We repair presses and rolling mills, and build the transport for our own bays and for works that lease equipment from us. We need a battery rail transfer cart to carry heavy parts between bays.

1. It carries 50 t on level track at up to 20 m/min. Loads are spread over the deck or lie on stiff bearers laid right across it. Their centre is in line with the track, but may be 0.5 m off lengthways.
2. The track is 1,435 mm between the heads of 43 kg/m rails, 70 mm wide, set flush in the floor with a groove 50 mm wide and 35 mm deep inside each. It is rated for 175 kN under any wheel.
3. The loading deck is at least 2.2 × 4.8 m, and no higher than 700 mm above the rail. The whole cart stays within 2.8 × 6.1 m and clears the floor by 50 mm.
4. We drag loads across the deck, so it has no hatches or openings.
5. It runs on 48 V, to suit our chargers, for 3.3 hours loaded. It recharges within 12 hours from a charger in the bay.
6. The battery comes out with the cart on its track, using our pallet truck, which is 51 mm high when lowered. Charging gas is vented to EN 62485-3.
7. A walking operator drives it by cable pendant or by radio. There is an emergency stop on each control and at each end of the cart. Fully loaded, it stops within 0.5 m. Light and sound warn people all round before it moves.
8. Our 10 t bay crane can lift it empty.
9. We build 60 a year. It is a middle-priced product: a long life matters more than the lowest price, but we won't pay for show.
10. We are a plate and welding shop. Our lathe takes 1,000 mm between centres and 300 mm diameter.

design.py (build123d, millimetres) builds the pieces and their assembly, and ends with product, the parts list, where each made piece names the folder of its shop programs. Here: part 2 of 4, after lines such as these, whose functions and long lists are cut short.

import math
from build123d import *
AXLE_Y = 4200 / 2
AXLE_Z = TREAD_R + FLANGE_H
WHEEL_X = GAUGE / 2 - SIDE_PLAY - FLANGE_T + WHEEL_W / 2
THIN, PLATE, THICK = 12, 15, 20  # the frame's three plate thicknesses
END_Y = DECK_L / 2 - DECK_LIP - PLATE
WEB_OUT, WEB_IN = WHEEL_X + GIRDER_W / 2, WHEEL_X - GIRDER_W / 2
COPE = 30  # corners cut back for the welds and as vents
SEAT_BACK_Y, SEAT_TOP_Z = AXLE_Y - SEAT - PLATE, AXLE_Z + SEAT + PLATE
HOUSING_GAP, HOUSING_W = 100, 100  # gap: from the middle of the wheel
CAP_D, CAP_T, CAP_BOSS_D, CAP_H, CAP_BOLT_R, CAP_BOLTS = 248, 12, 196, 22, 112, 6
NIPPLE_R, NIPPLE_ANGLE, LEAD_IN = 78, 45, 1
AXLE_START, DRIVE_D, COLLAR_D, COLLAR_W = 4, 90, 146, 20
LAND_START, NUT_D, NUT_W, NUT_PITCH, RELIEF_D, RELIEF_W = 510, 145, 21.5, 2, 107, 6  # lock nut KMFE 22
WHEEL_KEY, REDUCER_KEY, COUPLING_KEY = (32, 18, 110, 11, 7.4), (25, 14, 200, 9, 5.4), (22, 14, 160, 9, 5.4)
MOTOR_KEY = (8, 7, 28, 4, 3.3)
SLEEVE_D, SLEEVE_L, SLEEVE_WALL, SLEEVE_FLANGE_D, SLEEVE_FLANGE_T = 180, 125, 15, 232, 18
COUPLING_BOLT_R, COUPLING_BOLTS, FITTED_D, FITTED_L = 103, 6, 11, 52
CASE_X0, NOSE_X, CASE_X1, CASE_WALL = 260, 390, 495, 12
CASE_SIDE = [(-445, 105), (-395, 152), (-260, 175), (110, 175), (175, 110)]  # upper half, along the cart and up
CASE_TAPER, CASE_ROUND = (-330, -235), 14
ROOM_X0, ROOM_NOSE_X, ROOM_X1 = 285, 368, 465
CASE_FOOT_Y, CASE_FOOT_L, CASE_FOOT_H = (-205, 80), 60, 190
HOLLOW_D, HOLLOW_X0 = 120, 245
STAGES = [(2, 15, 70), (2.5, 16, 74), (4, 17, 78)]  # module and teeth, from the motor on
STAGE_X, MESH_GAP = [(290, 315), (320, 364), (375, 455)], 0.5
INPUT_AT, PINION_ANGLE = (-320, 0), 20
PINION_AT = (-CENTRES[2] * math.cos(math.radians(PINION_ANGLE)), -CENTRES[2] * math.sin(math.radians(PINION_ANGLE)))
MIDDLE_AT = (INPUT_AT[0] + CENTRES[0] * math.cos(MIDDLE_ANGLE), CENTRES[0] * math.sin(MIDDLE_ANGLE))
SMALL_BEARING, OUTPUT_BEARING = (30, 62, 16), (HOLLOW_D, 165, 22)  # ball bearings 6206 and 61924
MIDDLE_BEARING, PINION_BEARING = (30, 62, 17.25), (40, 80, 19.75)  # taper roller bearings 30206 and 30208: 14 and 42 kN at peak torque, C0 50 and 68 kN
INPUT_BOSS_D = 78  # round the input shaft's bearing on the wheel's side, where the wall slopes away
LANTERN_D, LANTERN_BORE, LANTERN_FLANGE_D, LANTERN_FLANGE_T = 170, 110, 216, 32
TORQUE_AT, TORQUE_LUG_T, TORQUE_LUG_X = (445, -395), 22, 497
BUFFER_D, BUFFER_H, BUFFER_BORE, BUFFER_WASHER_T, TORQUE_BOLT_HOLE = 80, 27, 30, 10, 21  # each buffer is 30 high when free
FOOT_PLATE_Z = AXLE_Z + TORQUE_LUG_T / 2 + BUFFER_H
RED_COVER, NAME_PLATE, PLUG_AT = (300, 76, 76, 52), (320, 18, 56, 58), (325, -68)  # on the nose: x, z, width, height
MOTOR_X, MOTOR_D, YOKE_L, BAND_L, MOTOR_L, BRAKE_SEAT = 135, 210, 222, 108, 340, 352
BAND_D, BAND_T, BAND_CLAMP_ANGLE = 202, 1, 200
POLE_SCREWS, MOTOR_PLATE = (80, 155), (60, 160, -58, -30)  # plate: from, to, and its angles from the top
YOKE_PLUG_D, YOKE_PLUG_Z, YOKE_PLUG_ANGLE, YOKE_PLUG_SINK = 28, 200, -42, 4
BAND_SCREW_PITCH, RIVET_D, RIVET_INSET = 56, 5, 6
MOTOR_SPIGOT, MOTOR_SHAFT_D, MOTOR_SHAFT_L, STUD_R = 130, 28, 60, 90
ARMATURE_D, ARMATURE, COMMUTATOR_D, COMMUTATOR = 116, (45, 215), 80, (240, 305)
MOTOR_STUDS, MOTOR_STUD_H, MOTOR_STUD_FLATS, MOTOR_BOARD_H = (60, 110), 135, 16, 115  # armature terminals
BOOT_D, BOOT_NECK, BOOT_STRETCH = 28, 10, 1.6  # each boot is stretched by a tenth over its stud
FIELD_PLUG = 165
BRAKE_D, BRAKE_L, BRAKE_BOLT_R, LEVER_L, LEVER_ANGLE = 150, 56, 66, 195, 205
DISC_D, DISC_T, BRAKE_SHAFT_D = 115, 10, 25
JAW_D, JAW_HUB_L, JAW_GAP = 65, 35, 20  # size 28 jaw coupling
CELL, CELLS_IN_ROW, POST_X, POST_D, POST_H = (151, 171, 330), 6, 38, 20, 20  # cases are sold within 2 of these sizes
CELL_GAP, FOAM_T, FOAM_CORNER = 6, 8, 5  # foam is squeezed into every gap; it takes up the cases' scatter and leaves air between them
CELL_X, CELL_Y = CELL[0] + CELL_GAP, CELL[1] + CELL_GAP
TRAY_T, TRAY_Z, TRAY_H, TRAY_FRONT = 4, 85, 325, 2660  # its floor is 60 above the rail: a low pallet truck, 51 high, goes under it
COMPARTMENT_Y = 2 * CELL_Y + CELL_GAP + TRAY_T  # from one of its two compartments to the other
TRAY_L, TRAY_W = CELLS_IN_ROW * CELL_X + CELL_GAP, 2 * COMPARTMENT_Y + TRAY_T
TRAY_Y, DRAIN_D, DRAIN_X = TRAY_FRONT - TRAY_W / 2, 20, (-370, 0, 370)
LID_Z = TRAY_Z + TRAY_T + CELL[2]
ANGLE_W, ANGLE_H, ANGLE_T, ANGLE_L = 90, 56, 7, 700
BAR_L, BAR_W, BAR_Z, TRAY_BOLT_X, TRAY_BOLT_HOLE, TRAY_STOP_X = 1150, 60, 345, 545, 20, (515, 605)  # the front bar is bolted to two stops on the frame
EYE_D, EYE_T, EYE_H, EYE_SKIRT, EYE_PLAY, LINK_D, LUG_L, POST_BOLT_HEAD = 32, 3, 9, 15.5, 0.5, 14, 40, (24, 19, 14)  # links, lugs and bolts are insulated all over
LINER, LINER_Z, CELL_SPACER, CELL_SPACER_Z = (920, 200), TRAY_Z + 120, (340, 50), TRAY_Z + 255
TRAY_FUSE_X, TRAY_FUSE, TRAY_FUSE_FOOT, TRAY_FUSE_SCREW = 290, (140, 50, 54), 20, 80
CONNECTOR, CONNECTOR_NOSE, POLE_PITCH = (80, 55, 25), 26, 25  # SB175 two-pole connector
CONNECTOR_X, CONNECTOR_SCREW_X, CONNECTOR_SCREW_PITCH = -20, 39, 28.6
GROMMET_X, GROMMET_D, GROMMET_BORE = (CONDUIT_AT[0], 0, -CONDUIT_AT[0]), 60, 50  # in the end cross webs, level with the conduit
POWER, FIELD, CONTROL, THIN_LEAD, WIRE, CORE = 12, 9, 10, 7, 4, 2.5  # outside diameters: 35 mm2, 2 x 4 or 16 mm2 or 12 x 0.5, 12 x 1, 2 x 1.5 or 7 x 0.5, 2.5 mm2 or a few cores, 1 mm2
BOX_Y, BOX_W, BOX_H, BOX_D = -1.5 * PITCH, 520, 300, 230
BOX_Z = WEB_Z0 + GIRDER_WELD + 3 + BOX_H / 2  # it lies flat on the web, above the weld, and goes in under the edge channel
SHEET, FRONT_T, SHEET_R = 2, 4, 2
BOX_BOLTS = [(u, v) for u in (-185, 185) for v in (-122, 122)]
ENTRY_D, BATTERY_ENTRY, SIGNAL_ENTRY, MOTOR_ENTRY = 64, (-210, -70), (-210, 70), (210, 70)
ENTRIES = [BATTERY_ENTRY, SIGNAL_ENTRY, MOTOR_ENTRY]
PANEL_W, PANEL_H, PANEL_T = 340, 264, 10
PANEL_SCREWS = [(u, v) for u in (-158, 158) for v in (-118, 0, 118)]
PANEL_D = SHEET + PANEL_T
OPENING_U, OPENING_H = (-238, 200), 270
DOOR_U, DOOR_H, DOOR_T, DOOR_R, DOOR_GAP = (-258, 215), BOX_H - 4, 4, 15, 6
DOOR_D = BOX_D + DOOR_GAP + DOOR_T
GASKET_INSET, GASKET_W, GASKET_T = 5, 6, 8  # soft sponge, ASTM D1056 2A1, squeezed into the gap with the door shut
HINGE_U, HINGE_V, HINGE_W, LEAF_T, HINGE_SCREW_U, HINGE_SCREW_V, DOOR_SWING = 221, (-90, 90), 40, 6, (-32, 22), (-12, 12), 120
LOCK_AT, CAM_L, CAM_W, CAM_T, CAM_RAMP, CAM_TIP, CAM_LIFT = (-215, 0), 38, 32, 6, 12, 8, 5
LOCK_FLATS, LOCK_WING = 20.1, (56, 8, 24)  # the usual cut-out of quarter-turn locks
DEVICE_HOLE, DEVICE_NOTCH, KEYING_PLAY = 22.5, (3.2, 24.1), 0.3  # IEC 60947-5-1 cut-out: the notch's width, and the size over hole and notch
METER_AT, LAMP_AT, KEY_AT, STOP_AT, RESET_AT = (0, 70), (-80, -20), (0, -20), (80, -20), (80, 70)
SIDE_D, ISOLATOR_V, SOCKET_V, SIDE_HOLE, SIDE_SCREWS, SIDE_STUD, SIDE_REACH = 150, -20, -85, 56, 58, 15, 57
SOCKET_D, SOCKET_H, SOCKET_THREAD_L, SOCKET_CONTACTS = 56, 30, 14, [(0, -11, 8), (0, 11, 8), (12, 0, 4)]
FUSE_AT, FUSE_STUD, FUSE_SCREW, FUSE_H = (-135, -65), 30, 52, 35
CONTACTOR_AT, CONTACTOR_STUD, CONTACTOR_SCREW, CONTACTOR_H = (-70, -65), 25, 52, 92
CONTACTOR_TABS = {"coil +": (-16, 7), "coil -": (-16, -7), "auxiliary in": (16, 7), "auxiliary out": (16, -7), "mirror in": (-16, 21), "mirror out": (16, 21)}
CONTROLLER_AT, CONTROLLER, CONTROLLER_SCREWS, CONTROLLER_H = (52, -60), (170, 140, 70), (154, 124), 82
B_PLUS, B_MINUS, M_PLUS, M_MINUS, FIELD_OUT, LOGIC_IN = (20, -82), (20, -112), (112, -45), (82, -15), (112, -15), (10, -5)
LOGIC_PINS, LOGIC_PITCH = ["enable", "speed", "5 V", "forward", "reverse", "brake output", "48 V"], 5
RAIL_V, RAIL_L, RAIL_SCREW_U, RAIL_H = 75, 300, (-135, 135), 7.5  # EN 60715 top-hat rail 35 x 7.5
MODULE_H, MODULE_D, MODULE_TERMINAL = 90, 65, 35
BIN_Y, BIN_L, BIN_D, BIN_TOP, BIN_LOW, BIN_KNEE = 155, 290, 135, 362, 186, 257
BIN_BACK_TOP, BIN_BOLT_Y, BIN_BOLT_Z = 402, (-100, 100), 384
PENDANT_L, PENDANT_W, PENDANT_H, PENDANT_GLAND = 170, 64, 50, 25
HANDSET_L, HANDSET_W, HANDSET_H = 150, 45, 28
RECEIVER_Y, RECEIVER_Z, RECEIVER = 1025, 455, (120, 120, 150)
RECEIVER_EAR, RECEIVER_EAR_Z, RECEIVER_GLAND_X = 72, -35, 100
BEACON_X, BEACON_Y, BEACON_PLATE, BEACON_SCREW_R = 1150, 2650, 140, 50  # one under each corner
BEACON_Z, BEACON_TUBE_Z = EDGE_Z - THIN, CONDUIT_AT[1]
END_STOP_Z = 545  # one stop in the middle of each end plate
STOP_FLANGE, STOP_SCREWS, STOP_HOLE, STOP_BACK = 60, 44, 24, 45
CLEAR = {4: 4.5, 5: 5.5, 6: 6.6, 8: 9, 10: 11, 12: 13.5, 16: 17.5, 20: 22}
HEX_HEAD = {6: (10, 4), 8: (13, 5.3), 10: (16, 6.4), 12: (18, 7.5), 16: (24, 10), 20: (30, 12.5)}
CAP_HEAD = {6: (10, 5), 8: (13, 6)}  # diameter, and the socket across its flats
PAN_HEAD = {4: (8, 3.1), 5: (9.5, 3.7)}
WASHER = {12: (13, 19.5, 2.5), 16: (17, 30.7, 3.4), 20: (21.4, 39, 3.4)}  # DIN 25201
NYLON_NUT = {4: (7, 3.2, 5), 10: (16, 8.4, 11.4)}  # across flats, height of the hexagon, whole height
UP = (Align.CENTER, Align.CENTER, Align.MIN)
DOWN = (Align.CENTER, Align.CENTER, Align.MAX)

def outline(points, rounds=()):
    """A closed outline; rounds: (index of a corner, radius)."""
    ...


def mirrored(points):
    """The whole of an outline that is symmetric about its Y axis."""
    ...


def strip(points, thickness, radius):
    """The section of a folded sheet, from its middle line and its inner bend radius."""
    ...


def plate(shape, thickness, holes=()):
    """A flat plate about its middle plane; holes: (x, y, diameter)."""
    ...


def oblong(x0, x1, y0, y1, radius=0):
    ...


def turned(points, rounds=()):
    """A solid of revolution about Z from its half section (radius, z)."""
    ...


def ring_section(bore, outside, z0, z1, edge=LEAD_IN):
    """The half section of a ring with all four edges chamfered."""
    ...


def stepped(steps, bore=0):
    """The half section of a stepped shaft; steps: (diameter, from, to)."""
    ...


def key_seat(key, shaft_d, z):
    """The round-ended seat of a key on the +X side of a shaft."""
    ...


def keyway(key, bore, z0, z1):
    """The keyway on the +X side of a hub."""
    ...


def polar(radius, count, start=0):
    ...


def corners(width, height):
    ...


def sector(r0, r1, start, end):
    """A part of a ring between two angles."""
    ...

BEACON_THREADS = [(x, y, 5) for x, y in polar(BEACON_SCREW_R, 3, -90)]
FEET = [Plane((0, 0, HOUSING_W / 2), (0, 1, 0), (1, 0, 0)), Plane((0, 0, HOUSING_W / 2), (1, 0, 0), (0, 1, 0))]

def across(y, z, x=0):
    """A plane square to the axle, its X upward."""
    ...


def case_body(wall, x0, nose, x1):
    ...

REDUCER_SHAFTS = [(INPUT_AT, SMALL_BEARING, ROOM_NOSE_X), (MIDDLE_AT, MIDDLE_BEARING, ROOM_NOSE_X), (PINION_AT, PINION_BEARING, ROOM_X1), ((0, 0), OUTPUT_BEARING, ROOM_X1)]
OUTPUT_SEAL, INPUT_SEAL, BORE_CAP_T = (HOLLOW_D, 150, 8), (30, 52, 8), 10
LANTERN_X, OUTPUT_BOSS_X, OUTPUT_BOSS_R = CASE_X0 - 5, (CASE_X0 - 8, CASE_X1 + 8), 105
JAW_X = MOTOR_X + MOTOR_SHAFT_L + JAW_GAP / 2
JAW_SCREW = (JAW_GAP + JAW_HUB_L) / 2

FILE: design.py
def make_reducer_case():
    nose_y = CASE_SIDE[0][0]

    def barrel(at, d, x0, x1, mode=Mode.ADD):
        with Locations(across(*at, x0)):
            Cylinder(d / 2, x1 - x0, align=UP, mode=mode)

    with BuildPart() as part:
        add(case_body(0, CASE_X0, NOSE_X, CASE_X1))
        for y in CASE_FOOT_Y:  # mounting feet on both long sides, then ribs on the sloping wall
            for x in (CASE_X0 + 23, CASE_X1 - 19):
                with BuildSketch(Plane.XY):
                    with Locations((x, y)):
                        RectangleRounded(50, CASE_FOOT_L, CASE_ROUND)
                extrude(amount=CASE_FOOT_H, both=True)
        for z in (-138, -102, 102, 138):
            with BuildSketch(Plane.XY.offset(z)):
                add(outline([(NOSE_X - 5, CASE_TAPER[0] - 5), (NOSE_X + 15, CASE_TAPER[0] - 5), (CASE_X1 - 12, CASE_TAPER[1] - 30), (CASE_X1 - 12, CASE_TAPER[1] + 5), (NOSE_X - 5, CASE_TAPER[1] + 5)]))
            extrude(amount=5, both=True)
        with BuildSketch():  # torque lug
            add(outline([(NOSE_X - 5, nose_y), (TORQUE_LUG_X, nose_y), (TORQUE_LUG_X, CASE_TAPER[0]), (CASE_X1 - 10, CASE_TAPER[1]), (NOSE_X - 5, CASE_TAPER[1])], [(1, COPE)]))
            with Locations(TORQUE_AT):
                Circle(BUFFER_BORE / 2 + 2, mode=Mode.SUBTRACT)
        extrude(amount=TORQUE_LUG_T / 2, both=True)
        barrel((0, 0), 2 * OUTPUT_BOSS_R, *OUTPUT_BOSS_X)
        with Locations(across(*INPUT_AT)):  # motor lantern
            neck, rim, x = LANTERN_D / 2, LANTERN_FLANGE_D / 2, MOTOR_X + LANTERN_FLANGE_T
            add(turned([(0, MOTOR_X), (rim, MOTOR_X), (rim, x), (neck, x), (neck, CASE_X0 - 45), (rim, CASE_X0 - 25), (rim, CASE_X0 + 5), (0, CASE_X0 + 5)], [(2, 5), (3, 10), (5, 10)]))
        add(case_body(CASE_WALL, ROOM_X0, ROOM_NOSE_X, ROOM_X1), mode=Mode.SUBTRACT)
        with Locations(across(*MIDDLE_AT)):  # boss for the middle shaft's bearing
            add(turned([(0, ROOM_NOSE_X), (39, ROOM_NOSE_X), (39, NOSE_X + 45), (10, ROOM_X1 + 5), (0, ROOM_X1 + 5)]))
        barrel(INPUT_AT, INPUT_BOSS_D, ROOM_NOSE_X, NOSE_X)  # boss for the input shaft's bearing
        for at, (_, d, width), x in REDUCER_SHAFTS:
            barrel(at, d, ROOM_X0 - width, ROOM_X0 + 1, Mode.SUBTRACT)
            barrel(at, d, x - 1, x + width, Mode.SUBTRACT)
        barrel(PINION_AT, PINION_BEARING[1] - 6, ROOM_X1, CASE_X1 + 10, Mode.SUBTRACT)
        barrel((0, 0), OUTPUT_SEAL[1], *OUTPUT_BOSS_X, Mode.SUBTRACT)
        barrel(INPUT_AT, INPUT_SEAL[1], LANTERN_X, ROOM_X0, Mode.SUBTRACT)
        barrel(INPUT_AT, LANTERN_BORE, MOTOR_X, LANTERN_X, Mode.SUBTRACT)
        barrel(INPUT_AT, MOTOR_SPIGOT, MOTOR_X, MOTOR_X + 5, Mode.SUBTRACT)
        for z, y in polar(STUD_R, 4, 45):
            barrel((INPUT_AT[0] + y, z), 10, MOTOR_X, MOTOR_X + 24, Mode.SUBTRACT)
        with BuildSketch(Plane.XY):  # the way in for the coupling's set screw
            with Locations((JAW_X + JAW_SCREW, INPUT_AT[0])):
                Circle(5)
        extrude(amount=-LANTERN_FLANGE_D, mode=Mode.SUBTRACT)
        with Locations((PLUG_AT[0], nose_y, PLUG_AT[1])):
            Cylinder(10, 2 * CASE_WALL + 10, rotation=(90, 0, 0), mode=Mode.SUBTRACT)
    return part.part


def gear(stage, wheel):
    module, *teeth = STAGES[stage]
    return module * teeth[wheel] - MESH_GAP, *STAGE_X[stage]


def reducer_shaft(number, gears, start=None, end=None, bore=0):
    """A shaft with its gears, between its two bearings; Z is the cart's X."""
    _, (d, _, width), x = REDUCER_SHAFTS[number]
    with BuildPart() as part:
        add(turned(stepped([(d - 0.04, start or ROOM_X0 - width + 1, end or x + width - 1)], bore)))
        if gears[0][0] > d + 4:
            add(turned(stepped([(d + 4, ROOM_X0, x)], bore)))
        for pitch_d, x0, x1 in gears:
            add(turned(ring_section(d - 4, max(pitch_d, d), x0, x1)))
    return part.part


def make_reducer_input():
    _, (d, _, width), x = REDUCER_SHAFTS[0]
    nose, (pitch_d, x0, x1) = JAW_X + JAW_GAP / 2, gear(0, 0)
    with BuildPart() as part:
        add(turned(stepped([(MOTOR_SHAFT_D, nose, nose + JAW_HUB_L), (d - 0.04, nose + JAW_HUB_L, ROOM_X0), (d + 4, ROOM_X0, x0 - 1), (pitch_d, x0 - 1, x1 + 1),
                            (d + 4, x1 + 1, x), (d - 0.04, x, x + width - 1)])))
        add(key_seat(MOTOR_KEY, MOTOR_SHAFT_D, JAW_X + JAW_SCREW), mode=Mode.SUBTRACT)
    return part.part


def make_reducer_middle():
    return reducer_shaft(1, [gear(0, 1), gear(1, 0)])


def make_reducer_pinion():
    return reducer_shaft(2, [gear(1, 1), gear(2, 0)])


def make_reducer_output():
    with BuildPart() as part:
        add(reducer_shaft(3, [gear(2, 1)], HOLLOW_X0, LAND_START, DRIVE_D))
        add(keyway(REDUCER_KEY, DRIVE_D, HOLLOW_X0, LAND_START), mode=Mode.SUBTRACT)
    return part.part


def make_ball_bearing(bore, outside, width):
    """A bearing inside a bought unit, in one piece"""
    a, b, ring = bore / 2, outside / 2, (outside - bore) / 7
    return turned([(a, 0), (a + ring, 0), (a + ring, 2), (b - ring, 2), (b - ring, 0), (b, 0), (b, width), (b - ring, width), (b - ring, width - 2),
                   (a + ring, width - 2), (a + ring, width), (a, width)])


def make_taper_bearing(bore, outside, width):
    """Cone, rollers and cup in one piece, the cone's back face at z = 0"""
    a, b, ring = bore / 2, outside / 2, (outside - bore) / 7
    return turned([(a, 0), (a + 2 * ring, 0), (b - ring / 2, 3), (b, 3), (b, width), (b - 1.5 * ring, width), (a + ring, width - 3), (a + ring, width - 1.5), (a, width - 1.5)])


def make_bore_cap():
    return turned(stepped([(PINION_BEARING[1] - 6, 0, BORE_CAP_T)]))


def make_nose_plate(size, thickness):
    """A plate with a drive rivet at each corner."""
    width, height = size[2:]
    with BuildPart() as part:
        add(plate(oblong(-width / 2, width / 2, -height / 2, height / 2, 3), thickness))
        with Locations(*corners(width - 2 * RIVET_INSET, height - 2 * RIVET_INSET)):
            Cylinder(RIVET_D / 2, thickness / 2 + 1, align=UP)
    return part.part


def make_oil_plug():
    with BuildPart() as part:
        add(turned(stepped([(20, -CASE_WALL, 0), (24, 0, 3)])))
        with BuildSketch(Plane.XY.offset(3)):
            RegularPolygon(10 / 2, 6, major_radius=False)
        extrude(amount=-7, mode=Mode.SUBTRACT)
    return part.part


def make_torque_buffer():
    return turned(stepped([(BUFFER_D, 0, BUFFER_H)], BUFFER_BORE), [(1, 8), (2, 8)])


BUFFER_SLEEVE_L, SLEEVE_EDGE = 2 * BUFFER_H + TORQUE_LUG_T, 0.5


def make_buffer_sleeve():
    """The bolt tightens on it, which sets the squeeze of the two buffers."""
    return turned(ring_section(TORQUE_BOLT_HOLE, BUFFER_BORE, 0, BUFFER_SLEEVE_L, SLEEVE_EDGE))


def make_buffer_washer():
    with BuildPart() as part:
        Cylinder(BUFFER_D / 2 - 5, BUFFER_WASHER_T)
        Hole(TORQUE_BOLT_HOLE / 2)
    return part.part


# ---- Motor, coupling and brake: bought units; X is up
MOTOR_BEARINGS = [4, MOTOR_L - 20]


def radial(radius, angle, z):
    """A plane that touches a round about Z, its X along the axis."""
    way = Vector(1, 0, 0).rotate(Axis.Z, angle)
    return Plane(way * radius + Vector(0, 0, z), (0, 0, 1), way)


YOKE_PLUG = radial(MOTOR_D / 2 - YOKE_PLUG_SINK, YOKE_PLUG_ANGLE, YOKE_PLUG_Z)


def make_motor_stator():
    r, inner = MOTOR_D / 2, MOTOR_D / 2 - 22
    with BuildPart() as part:
        add(turned([(17, -4), (MOTOR_SPIGOT / 2, -4), (MOTOR_SPIGOT / 2, 0), (r, 0), (r, YOKE_L), (BAND_D / 2, YOKE_L), (BAND_D / 2, MOTOR_L), (BRAKE_D / 2, MOTOR_L),
                    (BRAKE_D / 2, BRAKE_SEAT), (17, BRAKE_SEAT), (17, MOTOR_L - 20), (inner, MOTOR_L - 20), (inner, 20), (17, 20)], [(4, 3), (6, 3)]))
        for k in range(4):  # field poles and brushes
            with BuildSketch(Plane.XY.offset(ARMATURE[0])):
                add(sector(ARMATURE_D / 2 + 1, inner + 1, 90 * k - 30, 90 * k + 30))
            extrude(amount=ARMATURE[1] - ARMATURE[0])
            with BuildSketch(Plane.XY.offset(COMMUTATOR[0] + 12)):
                add(sector(COMMUTATOR_D / 2 + 0.1, inner + 1, 90 * k - 10, 90 * k + 10))
            extrude(amount=40)
            way = Vector(1, 0, 0).rotate(Axis.Z, 90 * k + 90)
            if k != 3:
                with BuildSketch(Plane(way * r, (0, 0, 1), way)):  # sunk pole screws
                    with Locations(*[(z, 0) for z in POLE_SCREWS]):
                        Circle(10)
                extrude(amount=-7, mode=Mode.SUBTRACT)
                with BuildSketch(Plane(way * (r - 7), (0, 0, 1), way)):
                    with Locations(*[(z, 0) for z in POLE_SCREWS]):
                        Circle(8)
                        RegularPolygon(4, 6, major_radius=False, mode=Mode.SUBTRACT)
                extrude(amount=5)
        with Locations(YOKE_PLUG):
            Cylinder(YOKE_PLUG_D / 2, YOKE_PLUG_SINK, align=UP, mode=Mode.SUBTRACT)
        with BuildSketch(Plane.YZ.offset(r - 5)):  # terminal board, armature studs and field socket
            with Locations((0, (MOTOR_STUDS[0] + FIELD_PLUG) / 2)):
                RectangleRounded(40, 150, 5)
        extrude(amount=MOTOR_BOARD_H - r + 5)
        with BuildSketch(Plane.YZ.offset(r)):
            with Locations(*[(0, z) for z in MOTOR_STUDS]):
                RegularPolygon(MOTOR_STUD_FLATS / 2, 6, major_radius=False)
            with Locations((0, FIELD_PLUG)):
                Rectangle(20, 26)
        extrude(amount=MOTOR_STUD_H - r)
        for z in MOTOR_BEARINGS:
            with Locations((0, 0, z)):
                Cylinder(SMALL_BEARING[1] / 2, SMALL_BEARING[2], align=UP, mode=Mode.SUBTRACT)
        with PolarLocations(STUD_R, 4, 45):
            Cylinder(CLEAR[10] / 2, MOTOR_L, align=UP, mode=Mode.SUBTRACT)
        with Locations(*[(x, y, BRAKE_SEAT) for x, y in polar(BRAKE_BOLT_R, 3, 60)]):
            Cylinder(6 / 2, 18, align=DOWN, mode=Mode.SUBTRACT)
    return part.part


BRAKE_KEY = (8, 7, 20, 4, 3.3)
BRAKE_HUB = (BRAKE_SEAT + 0.2, BRAKE_SEAT + 26)


def make_motor_rotor():
    d, rear = SMALL_BEARING[0] - 0.04, MOTOR_BEARINGS[1]
    with BuildPart() as part:
        add(turned(stepped([(MOTOR_SHAFT_D, -MOTOR_SHAFT_L, JAW_HUB_L - MOTOR_SHAFT_L), (d, JAW_HUB_L - MOTOR_SHAFT_L, 20), (33, 20, ARMATURE[0] - 15),
                            (ARMATURE_D - 16, ARMATURE[0] - 15, ARMATURE[0]), (ARMATURE_D, *ARMATURE), (ARMATURE_D - 16, ARMATURE[1], COMMUTATOR[0]),
                            (COMMUTATOR_D, *COMMUTATOR), (33, COMMUTATOR[1], rear), (d, rear, BRAKE_HUB[0]), (BRAKE_SHAFT_D, BRAKE_HUB[0], BRAKE_HUB[1] + 4)])))
        add(key_seat(MOTOR_KEY, MOTOR_SHAFT_D, JAW_HUB_L / 2 - MOTOR_SHAFT_L), mode=Mode.SUBTRACT)
        add(key_seat(BRAKE_KEY, BRAKE_SHAFT_D, sum(BRAKE_HUB) / 2), mode=Mode.SUBTRACT)
    return part.part


def make_commutator_band():
    with BuildPart() as part:
        add(turned(stepped([(BAND_D + 2 * BAND_T, YOKE_L, YOKE_L + BAND_L)], BAND_D)))
        clamp = radial((BAND_D + BAND_T) / 2, BAND_CLAMP_ANGLE, YOKE_L + BAND_L / 2)
        with BuildSketch(clamp):
            RectangleRounded(BAND_L - 20, 14, 3)
        extrude(amount=14)
        with Locations(*[clamp * Pos(s * BAND_SCREW_PITCH / 2, 0, 9) for s in (-1, 1)]):  # the clamp's two screws
            Cylinder(4.5, 26, rotation=(90, 0, 0))
    return part.part


def make_motor_plate():
    z0, z1, start, end = MOTOR_PLATE
    inset = math.degrees(RIVET_INSET / (MOTOR_D / 2))
    with BuildPart() as part:
        with BuildSketch(Plane.XY.offset(z0)):
            add(sector(MOTOR_D / 2, MOTOR_D / 2 + 1, start, end))
        extrude(amount=z1 - z0)
        with Locations(*[radial(MOTOR_D / 2 + 0.5, angle, z) for angle in (start + inset, end - inset) for z in (z0 + RIVET_INSET, z1 - RIVET_INSET)]):
            Cylinder(RIVET_D / 2, 1.5, align=UP)
    return part.part


def make_yoke_plug():
    return turned(stepped([(YOKE_PLUG_D, 0, YOKE_PLUG_SINK + 4)]), [(2, 3)])


def make_terminal_boot():
    """It is stretched over a motor stud down to the terminal board, and its neck closes round the lead."""
    r, stud, neck = BOOT_D / 2, MOTOR_STUD_H - MOTOR_BOARD_H, POWER / 2
    with BuildPart() as part:
        add(turned([(neck, 0), (r, 0), (r, stud + 2), (neck + 2, stud + BOOT_NECK), (neck, stud + BOOT_NECK)], [(2, 4)]))
        with BuildSketch():
            RegularPolygon((MOTOR_STUD_FLATS - BOOT_STRETCH) / 2, 6, major_radius=False)
        extrude(amount=stud, mode=Mode.SUBTRACT)
    return part.part


def make_jaw_hub():
    """z = 0 is the middle of the coupling."""
    z0 = JAW_GAP / 2
    with BuildPart() as part:
        add(turned(ring_section(MOTOR_SHAFT_D, JAW_D, z0, z0 + JAW_HUB_L, 0.5)))
        with BuildSketch(Plane.XY.offset(z0)):
            for k in range(3):
                add(sector(18, JAW_D / 2 - 1, 120 * k + 10, 120 * k + 50))
        extrude(amount=2 - JAW_GAP)
        add(keyway(MOTOR_KEY, MOTOR_SHAFT_D, z0, z0 + JAW_HUB_L), mode=Mode.SUBTRACT)
        with BuildSketch(Plane.YZ):
            with Locations((0, JAW_SCREW)):
                Circle(8 / 2)
        extrude(amount=-JAW_D, mode=Mode.SUBTRACT)
    return part.part


def make_jaw_spider():
    with BuildPart() as part:
        with BuildSketch():
            Circle(17.5)
            for k in range(6):
                add(sector(15, JAW_D / 2 - 1, 60 * k - 10, 60 * k + 10))
            Circle(10, mode=Mode.SUBTRACT)
        extrude(amount=JAW_GAP / 2, both=True)
    return part.part


def make_brake_body():
    r, z0, z1, room = BRAKE_D / 2, BRAKE_SEAT, BRAKE_SEAT + BRAKE_L, DISC_D / 2 + 2
    with BuildPart() as part:
        add(turned([(room, z0), (r, z0), (r, z1), (26, z1), (26, z0 + DISC_T + 0.4), (room, z0 + DISC_T + 0.4)], [(2, 3)]))
        with Locations(*[(x, y, z1) for x, y in polar(BRAKE_BOLT_R, 3, 60)]):
            CounterBoreHole(CLEAR[6] / 2, 5.5, 8)
        with Locations((r, 0, z1 - 20)):  # coil socket
            Box(20, 16, 20)
    return part.part


def make_brake_disc():
    with BuildPart() as part:
        add(turned(stepped([(DISC_D, BRAKE_HUB[0], BRAKE_HUB[0] + DISC_T), (46, BRAKE_HUB[0] + DISC_T, BRAKE_HUB[1])], BRAKE_SHAFT_D)))
        add(keyway(BRAKE_KEY, BRAKE_SHAFT_D, *BRAKE_HUB), mode=Mode.SUBTRACT)
    return part.part


def make_brake_lever():
    """The hand release: a yoke round the magnet, and a rod."""
    r, z = BRAKE_D / 2, BRAKE_SEAT + BRAKE_L - 26
    way = Vector(1, 0, 0).rotate(Axis.Z, LEVER_ANGLE)
    with BuildPart() as part:
        with BuildSketch(Plane.XY.offset(z)):
            add(sector(r + 4, r + 9, LEVER_ANGLE - 95, LEVER_ANGLE + 95))
            for angle in (LEVER_ANGLE - 90, LEVER_ANGLE + 90):
                add(sector(r, r + 13, angle - 4, angle + 4))
        extrude(amount=9, both=True)
        for angle in (LEVER_ANGLE - 90, LEVER_ANGLE + 90):  # heads of the pivot screws
            with BuildSketch(radial(r + 12, angle, z)):
                RegularPolygon(HEX_HEAD[6][0] / 2, 6, major_radius=False)
            extrude(amount=HEX_HEAD[6][1] + 1)
        with BuildSketch(Plane(way * (r + 6) + Vector(0, 0, z), (0, 0, 1), way)):
            Circle(5)
        extrude(amount=LEVER_L - r - 6)
    return part.part


# ---- Battery
def make_cell():
    """The plus post, with the raised collar, is the one at -X."""
    with BuildPart() as part:
        with BuildSketch():
            RectangleRounded(*CELL[:2], 6)
        extrude(amount=CELL[2])
        with BuildSketch(Plane.XY.offset(CELL[2])):
            with Locations((-POST_X, 0), (POST_X, 0)):
                Circle(POST_D / 2)
                Circle(8 / 2, mode=Mode.SUBTRACT)
        extrude(amount=POST_H)
        with BuildSketch(Plane.XY.offset(CELL[2])):
            with Locations((-POST_X, 0)):
                Circle(POST_D / 2 + 4)
                Circle(POST_D / 2 - 1, mode=Mode.SUBTRACT)
        extrude(amount=4)
        with BuildSketch(Plane.XY.offset(CELL[2])):  # safety valve
            with Locations((0, 50)):
                Circle(15)
        extrude(amount=12)
    return part.part


def insulated(posts, start, end):
    """A sheathed cable from start to end along X, with a moulded eye for each post: its skirt covers the post, and its rim the bolt. z = 0 lies on the posts."""
    eyes, head = [(x, 0) for x in posts], POST_BOLT_HEAD[0]
    with BuildPart() as part:
        with BuildSketch(Plane.YZ.offset(start)):
            with Locations((0, EYE_T / 2)):
                Circle(LINK_D / 2)
        extrude(amount=end - start)
        with BuildSketch(Plane.XY.offset(-EYE_SKIRT)):
            with Locations(*eyes):
                Circle(EYE_D / 2)
        extrude(amount=EYE_SKIRT + EYE_H)
        with Locations(*eyes):
            add(turned(stepped([(POST_D + EYE_PLAY, -EYE_SKIRT, 0), (CLEAR[8], 0, EYE_T), (head + EYE_PLAY, EYE_T, EYE_H)])), mode=Mode.SUBTRACT)
    return part.part


def link(pitch):
    """It is flexible, and follows the cells as they stand."""
    return insulated((-pitch / 2, pitch / 2), -pitch / 2, pitch / 2)


CELL_LINK, MIDDLE_LINK = CELL_X - 2 * POST_X, COMPARTMENT_Y - CELL_Y


def make_cell_link():
    return link(CELL_LINK)


def make_row_link():
    return link(CELL_Y)


def make_middle_link():
    return link(MIDDLE_LINK)


def make_cable_lug():
    return insulated((0,), 0, LUG_L)


def make_post_bolt():
    """Its head is moulded over, and closes the eye of the link."""
    head, flats, height = POST_BOLT_HEAD
    with BuildPart() as part:
        add(turned([*shank(8, 16), (head / 2, 0), (head / 2, EYE_H - EYE_T), (0, EYE_H - EYE_T)]))
        with BuildSketch():
            RegularPolygon(flats / 2, 6, major_radius=False)
        extrude(amount=height)
    return part.part


def make_tray_fuse():
    """A holder whose clip-on cover hides the fuse and both studs; the leads go in at its ends."""
    length, width, height = TRAY_FUSE
    with BuildPart() as part:
        with BuildSketch():
            RectangleRounded(length, width, 4)
        extrude(amount=height)
        fillet(part.edges().group_by(Axis.Z)[-1], 3)
        with BuildSketch():
            RectangleRounded(length + 2 * TRAY_FUSE_FOOT, width, 4)
            with Locations((-TRAY_FUSE_SCREW, 0), (TRAY_FUSE_SCREW, 0)):
                Circle(CLEAR[6] / 2, mode=Mode.SUBTRACT)
        extrude(amount=BASE_T)
    return part.part


TRAY_LINE = mirrored([((TRAY_W - TRAY_T) / 2, TRAY_Z + TRAY_T / 2), ((TRAY_W - TRAY_T) / 2, TRAY_Z + TRAY_H)][::-1])


def make_tray_shell():
    with BuildPart() as part:
        add(plate(strip(TRAY_LINE, TRAY_T, TRAY_T), TRAY_L))
        with BuildSketch(Plane.XZ):  # drains
            with Locations(*[(s * COMPARTMENT_Y / 2, z) for s in (-1, 1) for z in DRAIN_X]):
                Circle(DRAIN_D / 2)
        extrude(amount=-TRAY_Z - TRAY_T, mode=Mode.SUBTRACT)
    return part.part


def make_tray_end():
    """It rises to the angle that the tray hangs by."""
    return plate(oblong(-TRAY_W / 2, TRAY_W / 2, TRAY_Z, SEAT_TOP_Z, 2 * TRAY_T), TRAY_T)


def make_tray_partition():
    """It halves the span of the floor."""
    return plate(oblong(-TRAY_L / 2, TRAY_L / 2, TRAY_Z + TRAY_T, TRAY_Z + TRAY_H), TRAY_T)


def foam(length, width):
    return plate(oblong(-length / 2, length / 2, -width / 2, width / 2, FOAM_CORNER), FOAM_T)


def make_tray_liner():
    """It packs the rows sideways, so that the posts and links carry no load."""
    return foam(*LINER)


def make_cell_spacer():
    """It lies across both rows, between two cells or at the tray's end."""
    return foam(*CELL_SPACER)


CONNECTOR_SCREWS = [(CONNECTOR_SCREW_X + s * CONNECTOR_SCREW_PITCH / 2, 0) for s in (-1, 1)]
CONNECTOR_END = CONNECTOR[0] - CONNECTOR_NOSE / 2
BAR_THREADS = [(CONNECTOR_X + x, 0, 6) for x, _ in CONNECTOR_SCREWS] + [(TRAY_FUSE_X + s * TRAY_FUSE_SCREW, 0, 6) for s in (-1, 1)]


def make_front_bar():
    """It carries the fuse and the connector on the tray's open face, and its ends are bolted to the frame."""
    return plate(oblong(-BAR_L / 2, BAR_L / 2, -BAR_W / 2, BAR_W / 2, THIN), THIN, BAR_THREADS + [(s * TRAY_BOLT_X, 0, TRAY_BOLT_HOLE) for s in (-1, 1)])


def make_connector_half():
    """Both halves are alike; x = 0 is the middle of the mated pair."""
    _, width, height = CONNECTOR
    nose = CONNECTOR_NOSE / 2
    with BuildPart() as part:
        with BuildSketch(Plane.XZ):
            add(outline([(-nose, 0), (CONNECTOR_END, 0), (CONNECTOR_END, height), (nose, height), (nose, height / 2), (-nose, height / 2)], [(1, 3), (2, 3)]))
        extrude(amount=width / 2, both=True)
        with Locations(*CONNECTOR_SCREWS):
            Hole(CLEAR[6] / 2)
    return part.part


def make_tray_angle():
    """Its long leg lies on the inner seat plate."""
    return plate(outline([(0, 0), (ANGLE_W, 0), (ANGLE_W, ANGLE_T), (ANGLE_T, ANGLE_T), (ANGLE_T, ANGLE_H), (0, ANGLE_H)]), ANGLE_L)


def make_grommet():
    z, r = PLATE / 2, GROMMET_D / 2
    return turned([(GROMMET_BORE / 2, -z - 4), (r + 1, -z - 4), (r + 3, -z), (r, -z), (r, z), (r + 6, z), (r + 6, z + 4), (GROMMET_BORE / 2, z + 4)])


# ---- Control box
BOX_WALL_D, BOX_INNER_W = BOX_D - FRONT_T, BOX_W - 2 * SHEET
BOX_LINE = [(BOX_WALL_D, (BOX_H - SHEET) / 2), (SHEET / 2, (BOX_H - SHEET) / 2), (SHEET / 2, (SHEET - BOX_H) / 2), (BOX_WALL_D, (SHEET - BOX_H) / 2)]


def make_box_shell():
    """Top, back and bottom in one sheet; X is D, Y is V and Z is -U."""
    with BuildPart() as part:
        add(plate(strip(BOX_LINE, SHEET, SHEET_R), BOX_INNER_W))
        with BuildSketch(Plane((0, 0, 0), (0, 0, -1), (1, 0, 0))):
            for places, d in ((ENTRIES, ENTRY_D), (BOX_BOLTS, CLEAR[10]), (PANEL_SCREWS, CLEAR[8])):
                with Locations(*places):
                    Circle(d / 2)
        extrude(amount=SHEET, mode=Mode.SUBTRACT)
    return part.part


def box_side(v):
    shape = outline([(0, -BOX_H / 2), (BOX_WALL_D, -BOX_H / 2), (BOX_WALL_D, BOX_H / 2), (0, BOX_H / 2)], [(k, SHEET_R + SHEET) for k in (0, 3)])
    return plate(shape, SHEET, [(SIDE_D, v, SIDE_HOLE), *((SIDE_D + a, v + b, CLEAR[4]) for a, b in corners(SIDE_SCREWS, SIDE_SCREWS))])


def make_isolator_side():
    return box_side(ISOLATOR_V)


def make_socket_side():
    return box_side(SOCKET_V)


LEAF_HOLES, FRONT_THREADS = ([(HINGE_U + u, v + dv, d) for v in HINGE_V for dv in HINGE_SCREW_V] for u, d in zip(HINGE_SCREW_U, (CLEAR[4], 4)))


def make_box_front():
    with BuildSketch() as shape:
        Rectangle(BOX_W, BOX_H)
        add(oblong(*OPENING_U, -OPENING_H / 2, OPENING_H / 2, 2), mode=Mode.SUBTRACT)
    return plate(shape.sketch, FRONT_T, FRONT_THREADS)


DOOR_W, DOOR_MID = DOOR_U[1] - DOOR_U[0], sum(DOOR_U) / 2
DEVICES_AT, NOTCH_R = [METER_AT, LAMP_AT, KEY_AT, STOP_AT, RESET_AT], DEVICE_NOTCH[1] - DEVICE_HOLE / 2

def make_door():
    """Stiff enough to squeeze the gasket all round from one cam; z = 0 is its outer face. Flats and notches keep lock and devices from turning."""
    with BuildSketch() as lock_hole:
        Circle(DEVICE_HOLE / 2)
        Rectangle(LOCK_FLATS, LOCK_FLATS, mode=Mode.INTERSECT)
    with BuildPart() as part:
        with BuildSketch():
            with Locations((DOOR_MID, 0)):
                RectangleRounded(DOOR_W, DOOR_H, DOOR_R)
            with Locations(LOCK_AT):
                add(lock_hole.sketch, mode=Mode.SUBTRACT)
            with Locations(*DEVICES_AT):
                Circle(DEVICE_HOLE / 2, mode=Mode.SUBTRACT)
                Rectangle(DEVICE_NOTCH[0], NOTCH_R, align=(Align.CENTER, Align.MIN), mode=Mode.SUBTRACT)
        extrude(amount=-DOOR_T)
        for u, v, d in LEAF_HOLES:
            with Locations((u, v)):
                Hole(d / 2)
    return part.part


def make_door_gasket():
    with BuildSketch() as shape:
        with Locations((DOOR_MID, 0)):
            for inset, mode in ((GASKET_INSET, Mode.ADD), (GASKET_INSET + GASKET_W, Mode.SUBTRACT)):
                RectangleRounded(DOOR_W - 2 * inset, DOOR_H - 2 * inset, DOOR_R - inset, mode=mode)
    return plate(shape.sketch, GASKET_T)


HINGE_RISE, KNUCKLE_R = DOOR_D + LEAF_T - BOX_D, 5.5


def make_hinge_base():
    """The hinge's axis is Y; the sloping shoulder stops the door."""
    stop = math.radians(180 - DOOR_SWING)
    with BuildPart() as part:
        with BuildSketch(Plane.XZ):
            add(outline([(0, 0), (0, -HINGE_RISE), (29, -HINGE_RISE), (29, LEAF_T - HINGE_RISE), (13, LEAF_T - HINGE_RISE), (13, 6), (14 * math.cos(stop), 14 * math.sin(stop))]))
            Circle(KNUCKLE_R)
        extrude(amount=HINGE_W / 2, both=True)
        Cylinder(KNUCKLE_R + 0.3, HINGE_W / 2 + 0.2, rotation=(90, 0, 0), mode=Mode.SUBTRACT)
        Cylinder(2.5, HINGE_W, rotation=(90, 0, 0))
        with Locations(*[(HINGE_SCREW_U[1], v) for v in HINGE_SCREW_V]):
            Hole(CLEAR[4] / 2)
    return part.part


def make_hinge_leaf():
    with BuildPart() as part:
        with BuildSketch(Plane.XZ):
            add(oblong(-40, -KNUCKLE_R - 0.5, -LEAF_T, 0))
        extrude(amount=HINGE_W / 2, both=True)
        with BuildSketch(Plane.XZ):
            add(oblong(-10, -1, -KNUCKLE_R + 1, 0))
            Circle(KNUCKLE_R)
            Circle(2.55, mode=Mode.SUBTRACT)
        extrude(amount=HINGE_W / 4, both=True)
        with Locations(*[(HINGE_SCREW_U[0], v) for v in HINGE_SCREW_V]):
            Hole(CLEAR[4] / 2)
    return part.part


CAM_FACE = BOX_WALL_D - DOOR_D  # the cam bears on the back of the box front


def make_lock_housing():
    with BuildPart() as part:
        add(turned([(6, CAM_FACE + 0.2), (11, CAM_FACE + 0.2), (11, 0), (14, 0), (14, 3), (12, 5), (9, 5), (9, -4), (6, -4)]))
        with BuildSketch():  # flats on the barrel
            Circle(DEVICE_HOLE)
            Rectangle(LOCK_FLATS - KEYING_PLAY, LOCK_FLATS - KEYING_PLAY, mode=Mode.SUBTRACT)
        extrude(amount=CAM_FACE, mode=Mode.SUBTRACT)
    return part.part


def make_lock_insert():
    with BuildPart() as part:
        add(turned(stepped([(11.9, CAM_FACE, -4), (17.8, -4, LOCK_WING[2])])))
        with Locations((0, 0, CAM_FACE)):
            Box(8, 8, CAM_T - 0.2, align=DOWN)
        with Locations((0, 0, CAM_FACE - CAM_T)):
            Cylinder(5 / 2, CAM_T + 8, align=UP, mode=Mode.SUBTRACT)
        with BuildSketch(Plane.XY.offset(6)):  # the wing, with the keyhole in its middle
            SlotOverall(*LOCK_WING[:2])
        extrude(amount=LOCK_WING[2] - 6)
        with Locations((0, 0, LOCK_WING[2])):
            Box(8, 2, 10, align=DOWN, mode=Mode.SUBTRACT)
    return part.part


def make_lock_cam():
    """The ramps on its edges and tip draw the door in against the gasket."""
    with BuildPart() as part:
        with BuildSketch():
            add(oblong(-CAM_L, CAM_W / 2, -CAM_W / 2, CAM_W / 2, 6))
            Rectangle(8.1, 8.1, mode=Mode.SUBTRACT)
        extrude(amount=-CAM_T)
        with BuildSketch(Plane.YZ.offset(-CAM_W / 2)):
            for s in (-1, 1):
                add(outline([(s * (CAM_W / 2 - CAM_RAMP), 0), (s * CAM_W / 2, 0), (s * CAM_W / 2, -CAM_LIFT)]))
        extrude(amount=CAM_L, dir=(-1, 0, 0), mode=Mode.SUBTRACT)
        with BuildSketch(Plane.XZ):
            add(outline([(CAM_TIP - CAM_L, 0), (-CAM_L, 0), (-CAM_L, -CAM_LIFT)]))
        extrude(amount=CAM_W, both=True, mode=Mode.SUBTRACT)
    return part.part


DEVICE_BACK = 40


def panel_device(head):
    """A 22 mm device: its head on z = 0, a threaded barrel with a nose for the door's notch, and terminals behind."""
    with BuildPart() as part:
        add(turned([(0, -DEVICE_BACK), (9, -DEVICE_BACK), (9, -16), (11, -16), (11, 0), *head]))
        Box(DEVICE_NOTCH[0] - KEYING_PLAY, NOTCH_R - KEYING_PLAY, DOOR_T - 1, align=(Align.CENTER, Align.MIN, Align.MAX))
    return part.part


MUSHROOM = [(15, 0), (15, 10), (10, 12), (10, 20), (20, 20), (20, 26), (14, 31), (0, 33)]


def make_stop_button():
    return panel_device(MUSHROOM)


def make_frame_stop():
    """A stop button on a flange, with its contacts sealed in the barrel behind it."""
    barrel = STOP_HOLE / 2 - 1
    with BuildPart() as part:
        add(turned([(0, -STOP_BACK), (barrel, -STOP_BACK), (barrel, 0), *MUSHROOM]))
        with BuildSketch():
            RectangleRounded(STOP_FLANGE, STOP_FLANGE, 6)
            with GridLocations(STOP_SCREWS, STOP_SCREWS, 2, 2):
                Circle(CLEAR[5] / 2, mode=Mode.SUBTRACT)
        extrude(amount=BASE_T)
    return part.part


def make_reset_button():
    return panel_device([(14, 0), (14, 10), (11, 10), (11, 12), (0, 12)])


def make_key_switch():
    with BuildPart() as part:
        add(panel_device([(14, 0), (14, 10), (12, 12), (0, 12)]))
        with BuildSketch(Plane.YZ):
            add(oblong(-4, 4, 10, 20))
            with Locations((0, 28)):
                Circle(11)
        extrude(amount=1, both=True)
    return part.part


def make_pilot_lamp():
    return panel_device([(14, 0), (14, 9), (10, 14), (0, 15)])


def make_battery_meter():
    return panel_device([(24, 0), (24, 10), (21, 12), (20, 10), (0, 10)])


def make_panel_nut():
    with BuildPart() as part:
        with BuildSketch():
            RegularPolygon(27 / 2, 6, major_radius=False)
            Circle(11, mode=Mode.SUBTRACT)
        extrude(amount=-5)
    return part.part


SIDE_FLANGE_T = 6


def side_unit():
    """A flange on z = 0, and a round body with two studs behind it."""
    with BuildPart() as part:
        with BuildSketch():
            RectangleRounded(72, 72, 7)
            with Locations(*corners(SIDE_SCREWS, SIDE_SCREWS)):
                Circle(CLEAR[4] / 2, mode=Mode.SUBTRACT)
        extrude(amount=SIDE_FLANGE_T)
        Cylinder(SIDE_HOLE / 2 - 0.5, SIDE_REACH - 12, align=DOWN)
        with Locations((0, -SIDE_STUD), (0, SIDE_STUD)):
            Cylinder(7, SIDE_REACH, align=DOWN)
    return part.part


def make_isolator():
    with BuildPart() as part:
        add(side_unit())
        Cylinder(26, 16, align=UP)
        with BuildSketch():
            SlotOverall(56, 14, rotation=90)
        extrude(amount=36)
    return part.part


def make_charging_socket():
    """Its contacts are sleeves, sunk into the insulator beyond the reach of a finger or a tool laid across it."""
    with BuildPart() as part:
        add(side_unit())
        Cylinder(SOCKET_D / 2, SOCKET_H, align=UP)
        with BuildSketch(Plane.XY.offset(SOCKET_H)):  # room for the plug's skirt, with its key
            Circle(SOCKET_D / 2 - 4)
            Circle(SOCKET_D / 2 - 8, mode=Mode.SUBTRACT)
            with Locations((6 - SOCKET_D / 2, 0)):
                Rectangle(8, 5, mode=Mode.SUBTRACT)
            for x, y, d in SOCKET_CONTACTS:
                with Locations((x, y)):
                    Circle(d / 2)
        extrude(amount=SIDE_FLANGE_T - SOCKET_H, mode=Mode.SUBTRACT)
    return part.part


def make_socket_cap():
    r, z0, top = SOCKET_D / 2, SOCKET_H - SOCKET_THREAD_L, SOCKET_H + 4
    with BuildPart() as part:
        add(turned([(r, z0), (r + 4, z0), (r + 4, top), (0, top), (0, SOCKET_H), (r, SOCKET_H)], [(2, 2)]))
        with Locations((0, 0, z0)):
            with PolarLocations(r + 4, 8):  # grip ribs
                Cylinder(2, SOCKET_THREAD_L, align=UP)
    return part.part


FUSE_THREADS = [(FUSE_AT[0], FUSE_AT[1] + s * FUSE_SCREW, 4) for s in (-1, 1)]
CONTACTOR_THREADS = [(CONTACTOR_AT[0], CONTACTOR_AT[1] + s * CONTACTOR_SCREW, 4) for s in (-1, 1)]
CONTROLLER_THREADS = [(CONTROLLER_AT[0] + u, CONTROLLER_AT[1] + v, 4) for u, v in corners(*CONTROLLER_SCREWS)]
RAIL_THREADS = [(u, RAIL_V, 4) for u in RAIL_SCREW_U]
PANEL_THREADS = FUSE_THREADS + CONTACTOR_THREADS + CONTROLLER_THREADS + RAIL_THREADS
BASE_T = 6


def make_mounting_panel():
    return plate(oblong(-PANEL_W / 2, PANEL_W / 2, -PANEL_H / 2, PANEL_H / 2, 3), PANEL_T, [(u, v, CLEAR[8]) for u, v in PANEL_SCREWS] + PANEL_THREADS)


def switchgear(base, screws, body, studs, height):
    """A base with its screw holes, a body on it, and terminal studs on top."""
    with BuildPart() as part:
        with BuildSketch():
            RectangleRounded(*base, 4)
            with Locations(*screws):
                Circle(CLEAR[4] / 2, mode=Mode.SUBTRACT)
        extrude(amount=BASE_T)
        with BuildSketch():
            RectangleRounded(*body[:2], 6)
        extrude(amount=body[2])
        with BuildSketch():
            with Locations(*studs):
                RegularPolygon(13 / 2, 6, major_radius=False)
        extrude(amount=height)
    return part.part


def make_main_fuse():
    with BuildPart() as part:
        add(switchgear((30, 120), [(0, s * FUSE_SCREW) for s in (-1, 1)], (28, 86, 18), [(0, s * FUSE_STUD) for s in (-1, 1)], FUSE_H))
        Box(22, 34, FUSE_H - 4, align=UP)
    return part.part


def make_contactor():
    with BuildPart() as part:
        add(switchgear((50, 120), [(0, s * CONTACTOR_SCREW) for s in (-1, 1)], (48, 86, CONTACTOR_H - 12), [(0, s * CONTACTOR_STUD) for s in (-1, 1)], CONTACTOR_H))
        with Locations(*CONTACTOR_TABS.values()):
            Box(4, 8, CONTACTOR_H, align=UP)
    return part.part


def make_speed_controller():
    width, depth, height = CONTROLLER
    at = lambda p: (p[0] - CONTROLLER_AT[0], p[1] - CONTROLLER_AT[1])
    with BuildPart() as part:
        add(switchgear((width, depth), corners(*CONTROLLER_SCREWS), (width - 32, depth - 4, height), [at(p) for p in (B_PLUS, B_MINUS, M_PLUS, M_MINUS)], CONTROLLER_H))
        for place, size in ((FIELD_OUT, 16), (LOGIC_IN, LOGIC_PITCH * (len(LOGIC_PINS) + 1))):
            with Locations(at(place)):
                Box(size, 14, CONTROLLER_H, align=UP)
    return part.part


def make_din_rail():
    half = [(13.5, 0), (13.5, RAIL_H - 1), (17.5, RAIL_H - 1), (17.5, RAIL_H), (12.5, RAIL_H), (12.5, 1)]
    with BuildPart() as part:
        with BuildSketch(Plane.YZ):
            add(outline(mirrored(half)))
        extrude(amount=RAIL_L / 2, both=True)
        with Locations(*[(u, 0) for u in RAIL_SCREW_U]):
            Hole(CLEAR[4] / 2)
    return part.part


def make_rail_module(width, ways):
    """A unit that clips over the top-hat rail, with a row of terminals above and below."""
    top, shoulder = MODULE_D + 12, MODULE_H / 2
    half = [(17.5, RAIL_H), (17.5, RAIL_H - 1), (16.8, RAIL_H - 1), (17.8, 3), (shoulder, 3), (shoulder, MODULE_D), (23, MODULE_D), (23, top)]
    with BuildPart() as part:
        with BuildSketch(Plane.YZ):
            add(outline(mirrored(half)))
        extrude(amount=width / 2, both=True)
        with Locations((0, 0, MODULE_D)):
            with GridLocations(width / ways, 2 * MODULE_TERMINAL, ways, 2):
                Cylinder(2, 1, align=DOWN, mode=Mode.SUBTRACT)
    return part.part


# ---- Pendant bin, pendant, radio receiver and beacon
BIN_LINE = [(SHEET / 2, BIN_BACK_TOP), (SHEET / 2, BIN_LOW), (BIN_D - SHEET / 2, BIN_KNEE), (BIN_D - SHEET / 2, BIN_TOP)]
BIN_WRAP_L = BIN_L - 2 * SHEET
BIN_SLOPE = math.atan2(BIN_KNEE - BIN_LOW, BIN_D - SHEET)


def make_bin_wrap():
    """Back, sloping floor and front in one sheet."""
    with BuildPart() as part:
        add(plate(strip(BIN_LINE, SHEET, SHEET_R), BIN_WRAP_L))
        with BuildSketch(Plane.YZ):
            with Locations(*[(BIN_BOLT_Z, y) for y in BIN_BOLT_Y]):
                Circle(CLEAR[8] / 2)
        extrude(amount=SHEET, mode=Mode.SUBTRACT)
    return part.part


def make_bin_side():
    drop = SHEET / 2 * (1 / math.cos(BIN_SLOPE) + math.tan(BIN_SLOPE))
    rise = BIN_D * math.tan(BIN_SLOPE)
    return plate(outline([(0, BIN_TOP), (0, BIN_LOW - drop), (BIN_D, BIN_LOW - drop + rise), (BIN_D, BIN_TOP)], [(k, SHEET + SHEET_R) for k in (1, 2)]), SHEET)


def make_pendant():
    """It lies on its back; its speed knob and its forward, reverse and stop buttons face up, and its lead leaves at -Y."""
    with BuildPart() as part:
        with BuildSketch():
            RectangleRounded(PENDANT_W, PENDANT_L, 10)
        extrude(amount=PENDANT_H)
        fillet(part.edges().group_by(Axis.Z)[-1], 5)
        with Locations((0, -16), (0, 16)):
            Cylinder(12, PENDANT_H + 6, align=UP)
        with Locations((0, 56, PENDANT_H)):
            add(turned([(0, 0), (16, 0), (16, 3), (11, 3), (10, 16), (0, 16)]))
        with Locations((0, -56, PENDANT_H)):
            add(turned([(0, 0), (10, 0), (10, 8), (17, 8), (17, 14), (0, 18)]))
        with Locations((0, -PENDANT_L / 2, PENDANT_H / 2)):
            Cylinder(9, 2 * PENDANT_GLAND, rotation=(90, 0, 0))
    return part.part


def make_radio_handset():
    """It is stowed beside the pendant, and has the same controls."""
    with BuildPart() as part:
        with BuildSketch():
            RectangleRounded(HANDSET_W, HANDSET_L, 8)
        extrude(amount=HANDSET_H)
        fillet(part.edges().group_by(Axis.Z)[-1], 4)
        for y, d, height in ((-50, 24, 12), (-14, 16, 3), (14, 16, 3), (50, 18, 12)):
            with Locations((0, y, HANDSET_H)):
                Cylinder(d / 2, height, align=UP)
    return part.part


RECEIVER_BOLTS = [(s * RECEIVER_EAR, RECEIVER_EAR_Z) for s in (-1, 1)]


def make_radio_receiver():
    """Its open back lies over the end of the conduit; X is along the cart."""
    width, height, depth = RECEIVER
    with BuildPart() as part:
        with BuildSketch():
            RectangleRounded(width, height, 8)
        extrude(amount=depth)
        fillet(part.edges().group_by(Axis.Z)[-1], 4)
        with BuildSketch():
            with Locations((0, RECEIVER_EAR_Z)):
                RectangleRounded(2 * RECEIVER_EAR + 22, 30, 6)
            with Locations(*RECEIVER_BOLTS):
                Circle(CLEAR[8] / 2, mode=Mode.SUBTRACT)
        extrude(amount=4)
        with Locations((-width / 2, 0, RECEIVER_GLAND_X)):
            Cylinder(11, 40, rotation=(0, 90, 0))
        Box(width - 8, height - 8, depth - 40, align=UP, mode=Mode.SUBTRACT)
    return part.part


def make_beacon_base():
    with BuildPart() as part:
        add(turned(stepped([(2 * BEACON_SCREW_R + 16, 0, BASE_T), (84, BASE_T, 50)])))
        with Locations(*[(x, -y) for x, y, _ in BEACON_THREADS]):
            Hole(CLEAR[5] / 2)
    return part.part


def make_beacon_lens():
    return turned([(0, 50), (41, 50), (38, 135), (0, 135)], [(2, 18)])


# ---- Standard fasteners
def shank(d, length):
    return [(0, -length), (d / 2 - 0.6, -length), (d / 2, 0.6 - length), (d / 2, 0)]


def hexagon(across_flats, height):
    """A hexagon with both rims chamfered."""
    r, edge = across_flats / 2, across_flats * 0.06
    with BuildPart() as part:
        with BuildSketch():
            RegularPolygon(r, 6, major_radius=False)
        extrude(amount=height)
        add(turned([(0, 0), (r * 0.98, 0), (r * 1.18, edge), (r * 1.18, height - edge), (r * 0.98, height), (0, height)]), mode=Mode.INTERSECT)
    return part.part


def make_hex_bolt(d, length):
    with BuildPart() as part:
        add(hexagon(*HEX_HEAD[d]))
        add(turned([*shank(d, length), (0, 0)]))
    return part.part


def make_fitted_bolt():
    """Its ground shank reaches through one flange and most of the other."""
    with BuildPart() as part:
        add(make_hex_bolt(10, FITTED_L))
        Cylinder(FITTED_D / 2, 2 * SLEEVE_FLANGE_T - 4, align=DOWN)
    return part.part


def make_nylon_nut(d):
    flats, height, top = NYLON_NUT[d]
    with BuildPart() as part:
        add(hexagon(flats, height))
        add(turned([(0, height), (flats * 0.47, height), (flats * 0.4, top), (0, top)]))
        Hole(d / 2)
    return part.part


def socketed(section, top, across_flats, depth):
    with BuildPart() as part:
        add(turned(section))
        with BuildSketch(Plane.XY.offset(top)):
            RegularPolygon(across_flats / 2, 6, major_radius=False)
        extrude(amount=-depth, mode=Mode.SUBTRACT)
    return part.part


def make_cap_screw(d, length):
    return socketed([*shank(d, length), (CAP_HEAD[d][0] / 2, 0), (CAP_HEAD[d][0] / 2, d), (0, d)], d, CAP_HEAD[d][1], d / 2)


def make_set_screw(d, length):
    return socketed([*shank(d, length), (0, 0)], 0, d / 2, d / 2)


def make_pan_screw(d, length):
    head, height = PAN_HEAD[d]
    with BuildPart() as part:
        add(turned([*shank(d, length), (head / 2, 0), (head / 2, height * 0.45), (head * 0.3, height), (0, height)]))
        with BuildSketch(Plane.XY.offset(height)):
            Rectangle(d, d / 5)
            Rectangle(d / 5, d)
        extrude(amount=-height / 2, mode=Mode.SUBTRACT)
    return part.part


def make_washer(d):
    bore, outside, thickness = WASHER[d]
    return turned(stepped([(outside, 0, thickness)], bore))


STUD_L, STUD_IN = 375, 20


def make_motor_stud():
    return turned(stepped([(10, -STUD_L, 0)]))


# ---- Where each copy stands: piece -> {key: place}
SIDES, ENDS = (1, -1), (-1, 1)
CORNERS = [(sx, sy) for sy in ENDS for sx in SIDES]
DRIVE_CORNER = CORNERS[0]
SEATS = [(sx, sy, out) for sx, sy in CORNERS for out in (1, -1)]  # out: 1 outboard of the wheel, -1 inboard
DRIVEN, IDLE = CORNERS[:2], CORNERS[2:]
COMPARTMENTS = {sy: TRAY_Y + sy * COMPARTMENT_Y / 2 for sy in ENDS}


def upright(x, y, way, z=0):
    """A plate on edge, the X of its outline along way."""
    return Plane((x, y, z), way, Vector(way).cross(Vector(0, 0, 1))).location


def facing(point, way, x_dir=None):
    return Plane(origin=point, x_dir=x_dir, z_dir=way).location


def on_axis(x, y, way, z=AXLE_Z):
    """A round piece on an axis across the cart, its X upward."""
    return facing((x, y, z), (way, 0, 0), (0, 0, 1))


def housing_place(sx, sy, out):
    way = sx * out
    return facing((sx * WHEEL_X + way * HOUSING_GAP, sy * AXLE_Y, AXLE_Z), (way, 0, 0), (0, 0, 1) if way == sy else (0, -sy, 0))


def on_key(key, d, z):
    return Pos(d / 2 - key[3], 0, z)


def reducer_axis(at, x=0, way=1):
    return on_axis(x, at[0] - AXLE_Y, way, AXLE_Z + at[1])


AXLE = {c: on_axis(0, c[1] * AXLE_Y, c[0]) for c in CORNERS}
HOUSING = {s: housing_place(*s) for s in SEATS}
CAP = {s: HOUSING[s] * Pos(0, 0, HOUSING_W) * Rot(0, 0, 180 * (s[2] < 0)) for s in SEATS}  # the inboard caps have their nipples low, on the open side of the seat
NIPPLE = {s: p * Rot(0, 0, NIPPLE_ANGLE) * Pos(NIPPLE_R, 0, CAP_H) for s, p in CAP.items()}
FOOT = {(*s, k): HOUSING[s] * foot.location for s in SEATS for k, foot in enumerate(FEET)}
DRIVE_AXLE = AXLE[DRIVE_CORNER]
CASE, MOTOR = Pos(0, -AXLE_Y, AXLE_Z), reducer_axis(INPUT_AT, MOTOR_X, -1)
JAW = {way: reducer_axis(INPUT_AT, JAW_X, way) for way in (1, -1)}
TORQUE = Pos(TORQUE_AT[0], TORQUE_AT[1] - AXLE_Y, FOOT_PLATE_Z) * Rot(180, 0, 0)
BOX = facing((-WEB_OUT, BOX_Y, BOX_Z), (-1, 0, 0), (0, -1, 0))
PANEL, DOOR = BOX * Pos(0, 0, PANEL_D), BOX * Pos(0, 0, DOOR_D)
HINGE = {v: DOOR * Pos(HINGE_U, v, LEAF_T) for v in HINGE_V}
SIDE_UNIT = {way: BOX * facing((way * BOX_W / 2, v, SIDE_D), (way, 0, 0), (0, 0, -way)) for way, v in ((-1, ISOLATOR_V), (1, SOCKET_V))}
RECEIVER_PLACE = facing((WEB_OUT, RECEIVER_Y, RECEIVER_Z), (1, 0, 0), (0, 1, 0))
BEACON = {(sx, sy): Pos(sx * BEACON_X, sy * BEACON_Y, BEACON_Z) * Rot(0, 0, -90 * sx) * Rot(180, 0, 0) for sx, sy in CORNERS}
FRAME_STOP = {sy: facing((0, sy * (END_Y + PLATE), END_STOP_Z), (0, sy, 0), (0, 0, 1)) for sy in ENDS}
PENDANT_X = SHEET + 5 + (PENDANT_W / 2 - 5) * math.cos(BIN_SLOPE) + (PENDANT_H - 5) * math.sin(BIN_SLOPE)
PENDANT = Pos(WEB_OUT + PENDANT_X, BIN_Y + (BIN_WRAP_L - PENDANT_L) / 2 - 2, BIN_LOW + (PENDANT_X - SHEET / 2) * math.tan(BIN_SLOPE) + SHEET / 2 / math.cos(BIN_SLOPE)) * Rot(0, -math.degrees(BIN_SLOPE), 0)
ROW_Y = {(sy, row): y + row * CELL_Y / 2 for sy, y in COMPARTMENTS.items() for row in (-1, 1)}
CELL_XS = [(k - (CELLS_IN_ROW - 1) / 2) * CELL_X for k in range(CELLS_IN_ROW)]
POST_Z, END_POST_X = LID_Z + POST_H, CELL_XS[-1] + POST_X
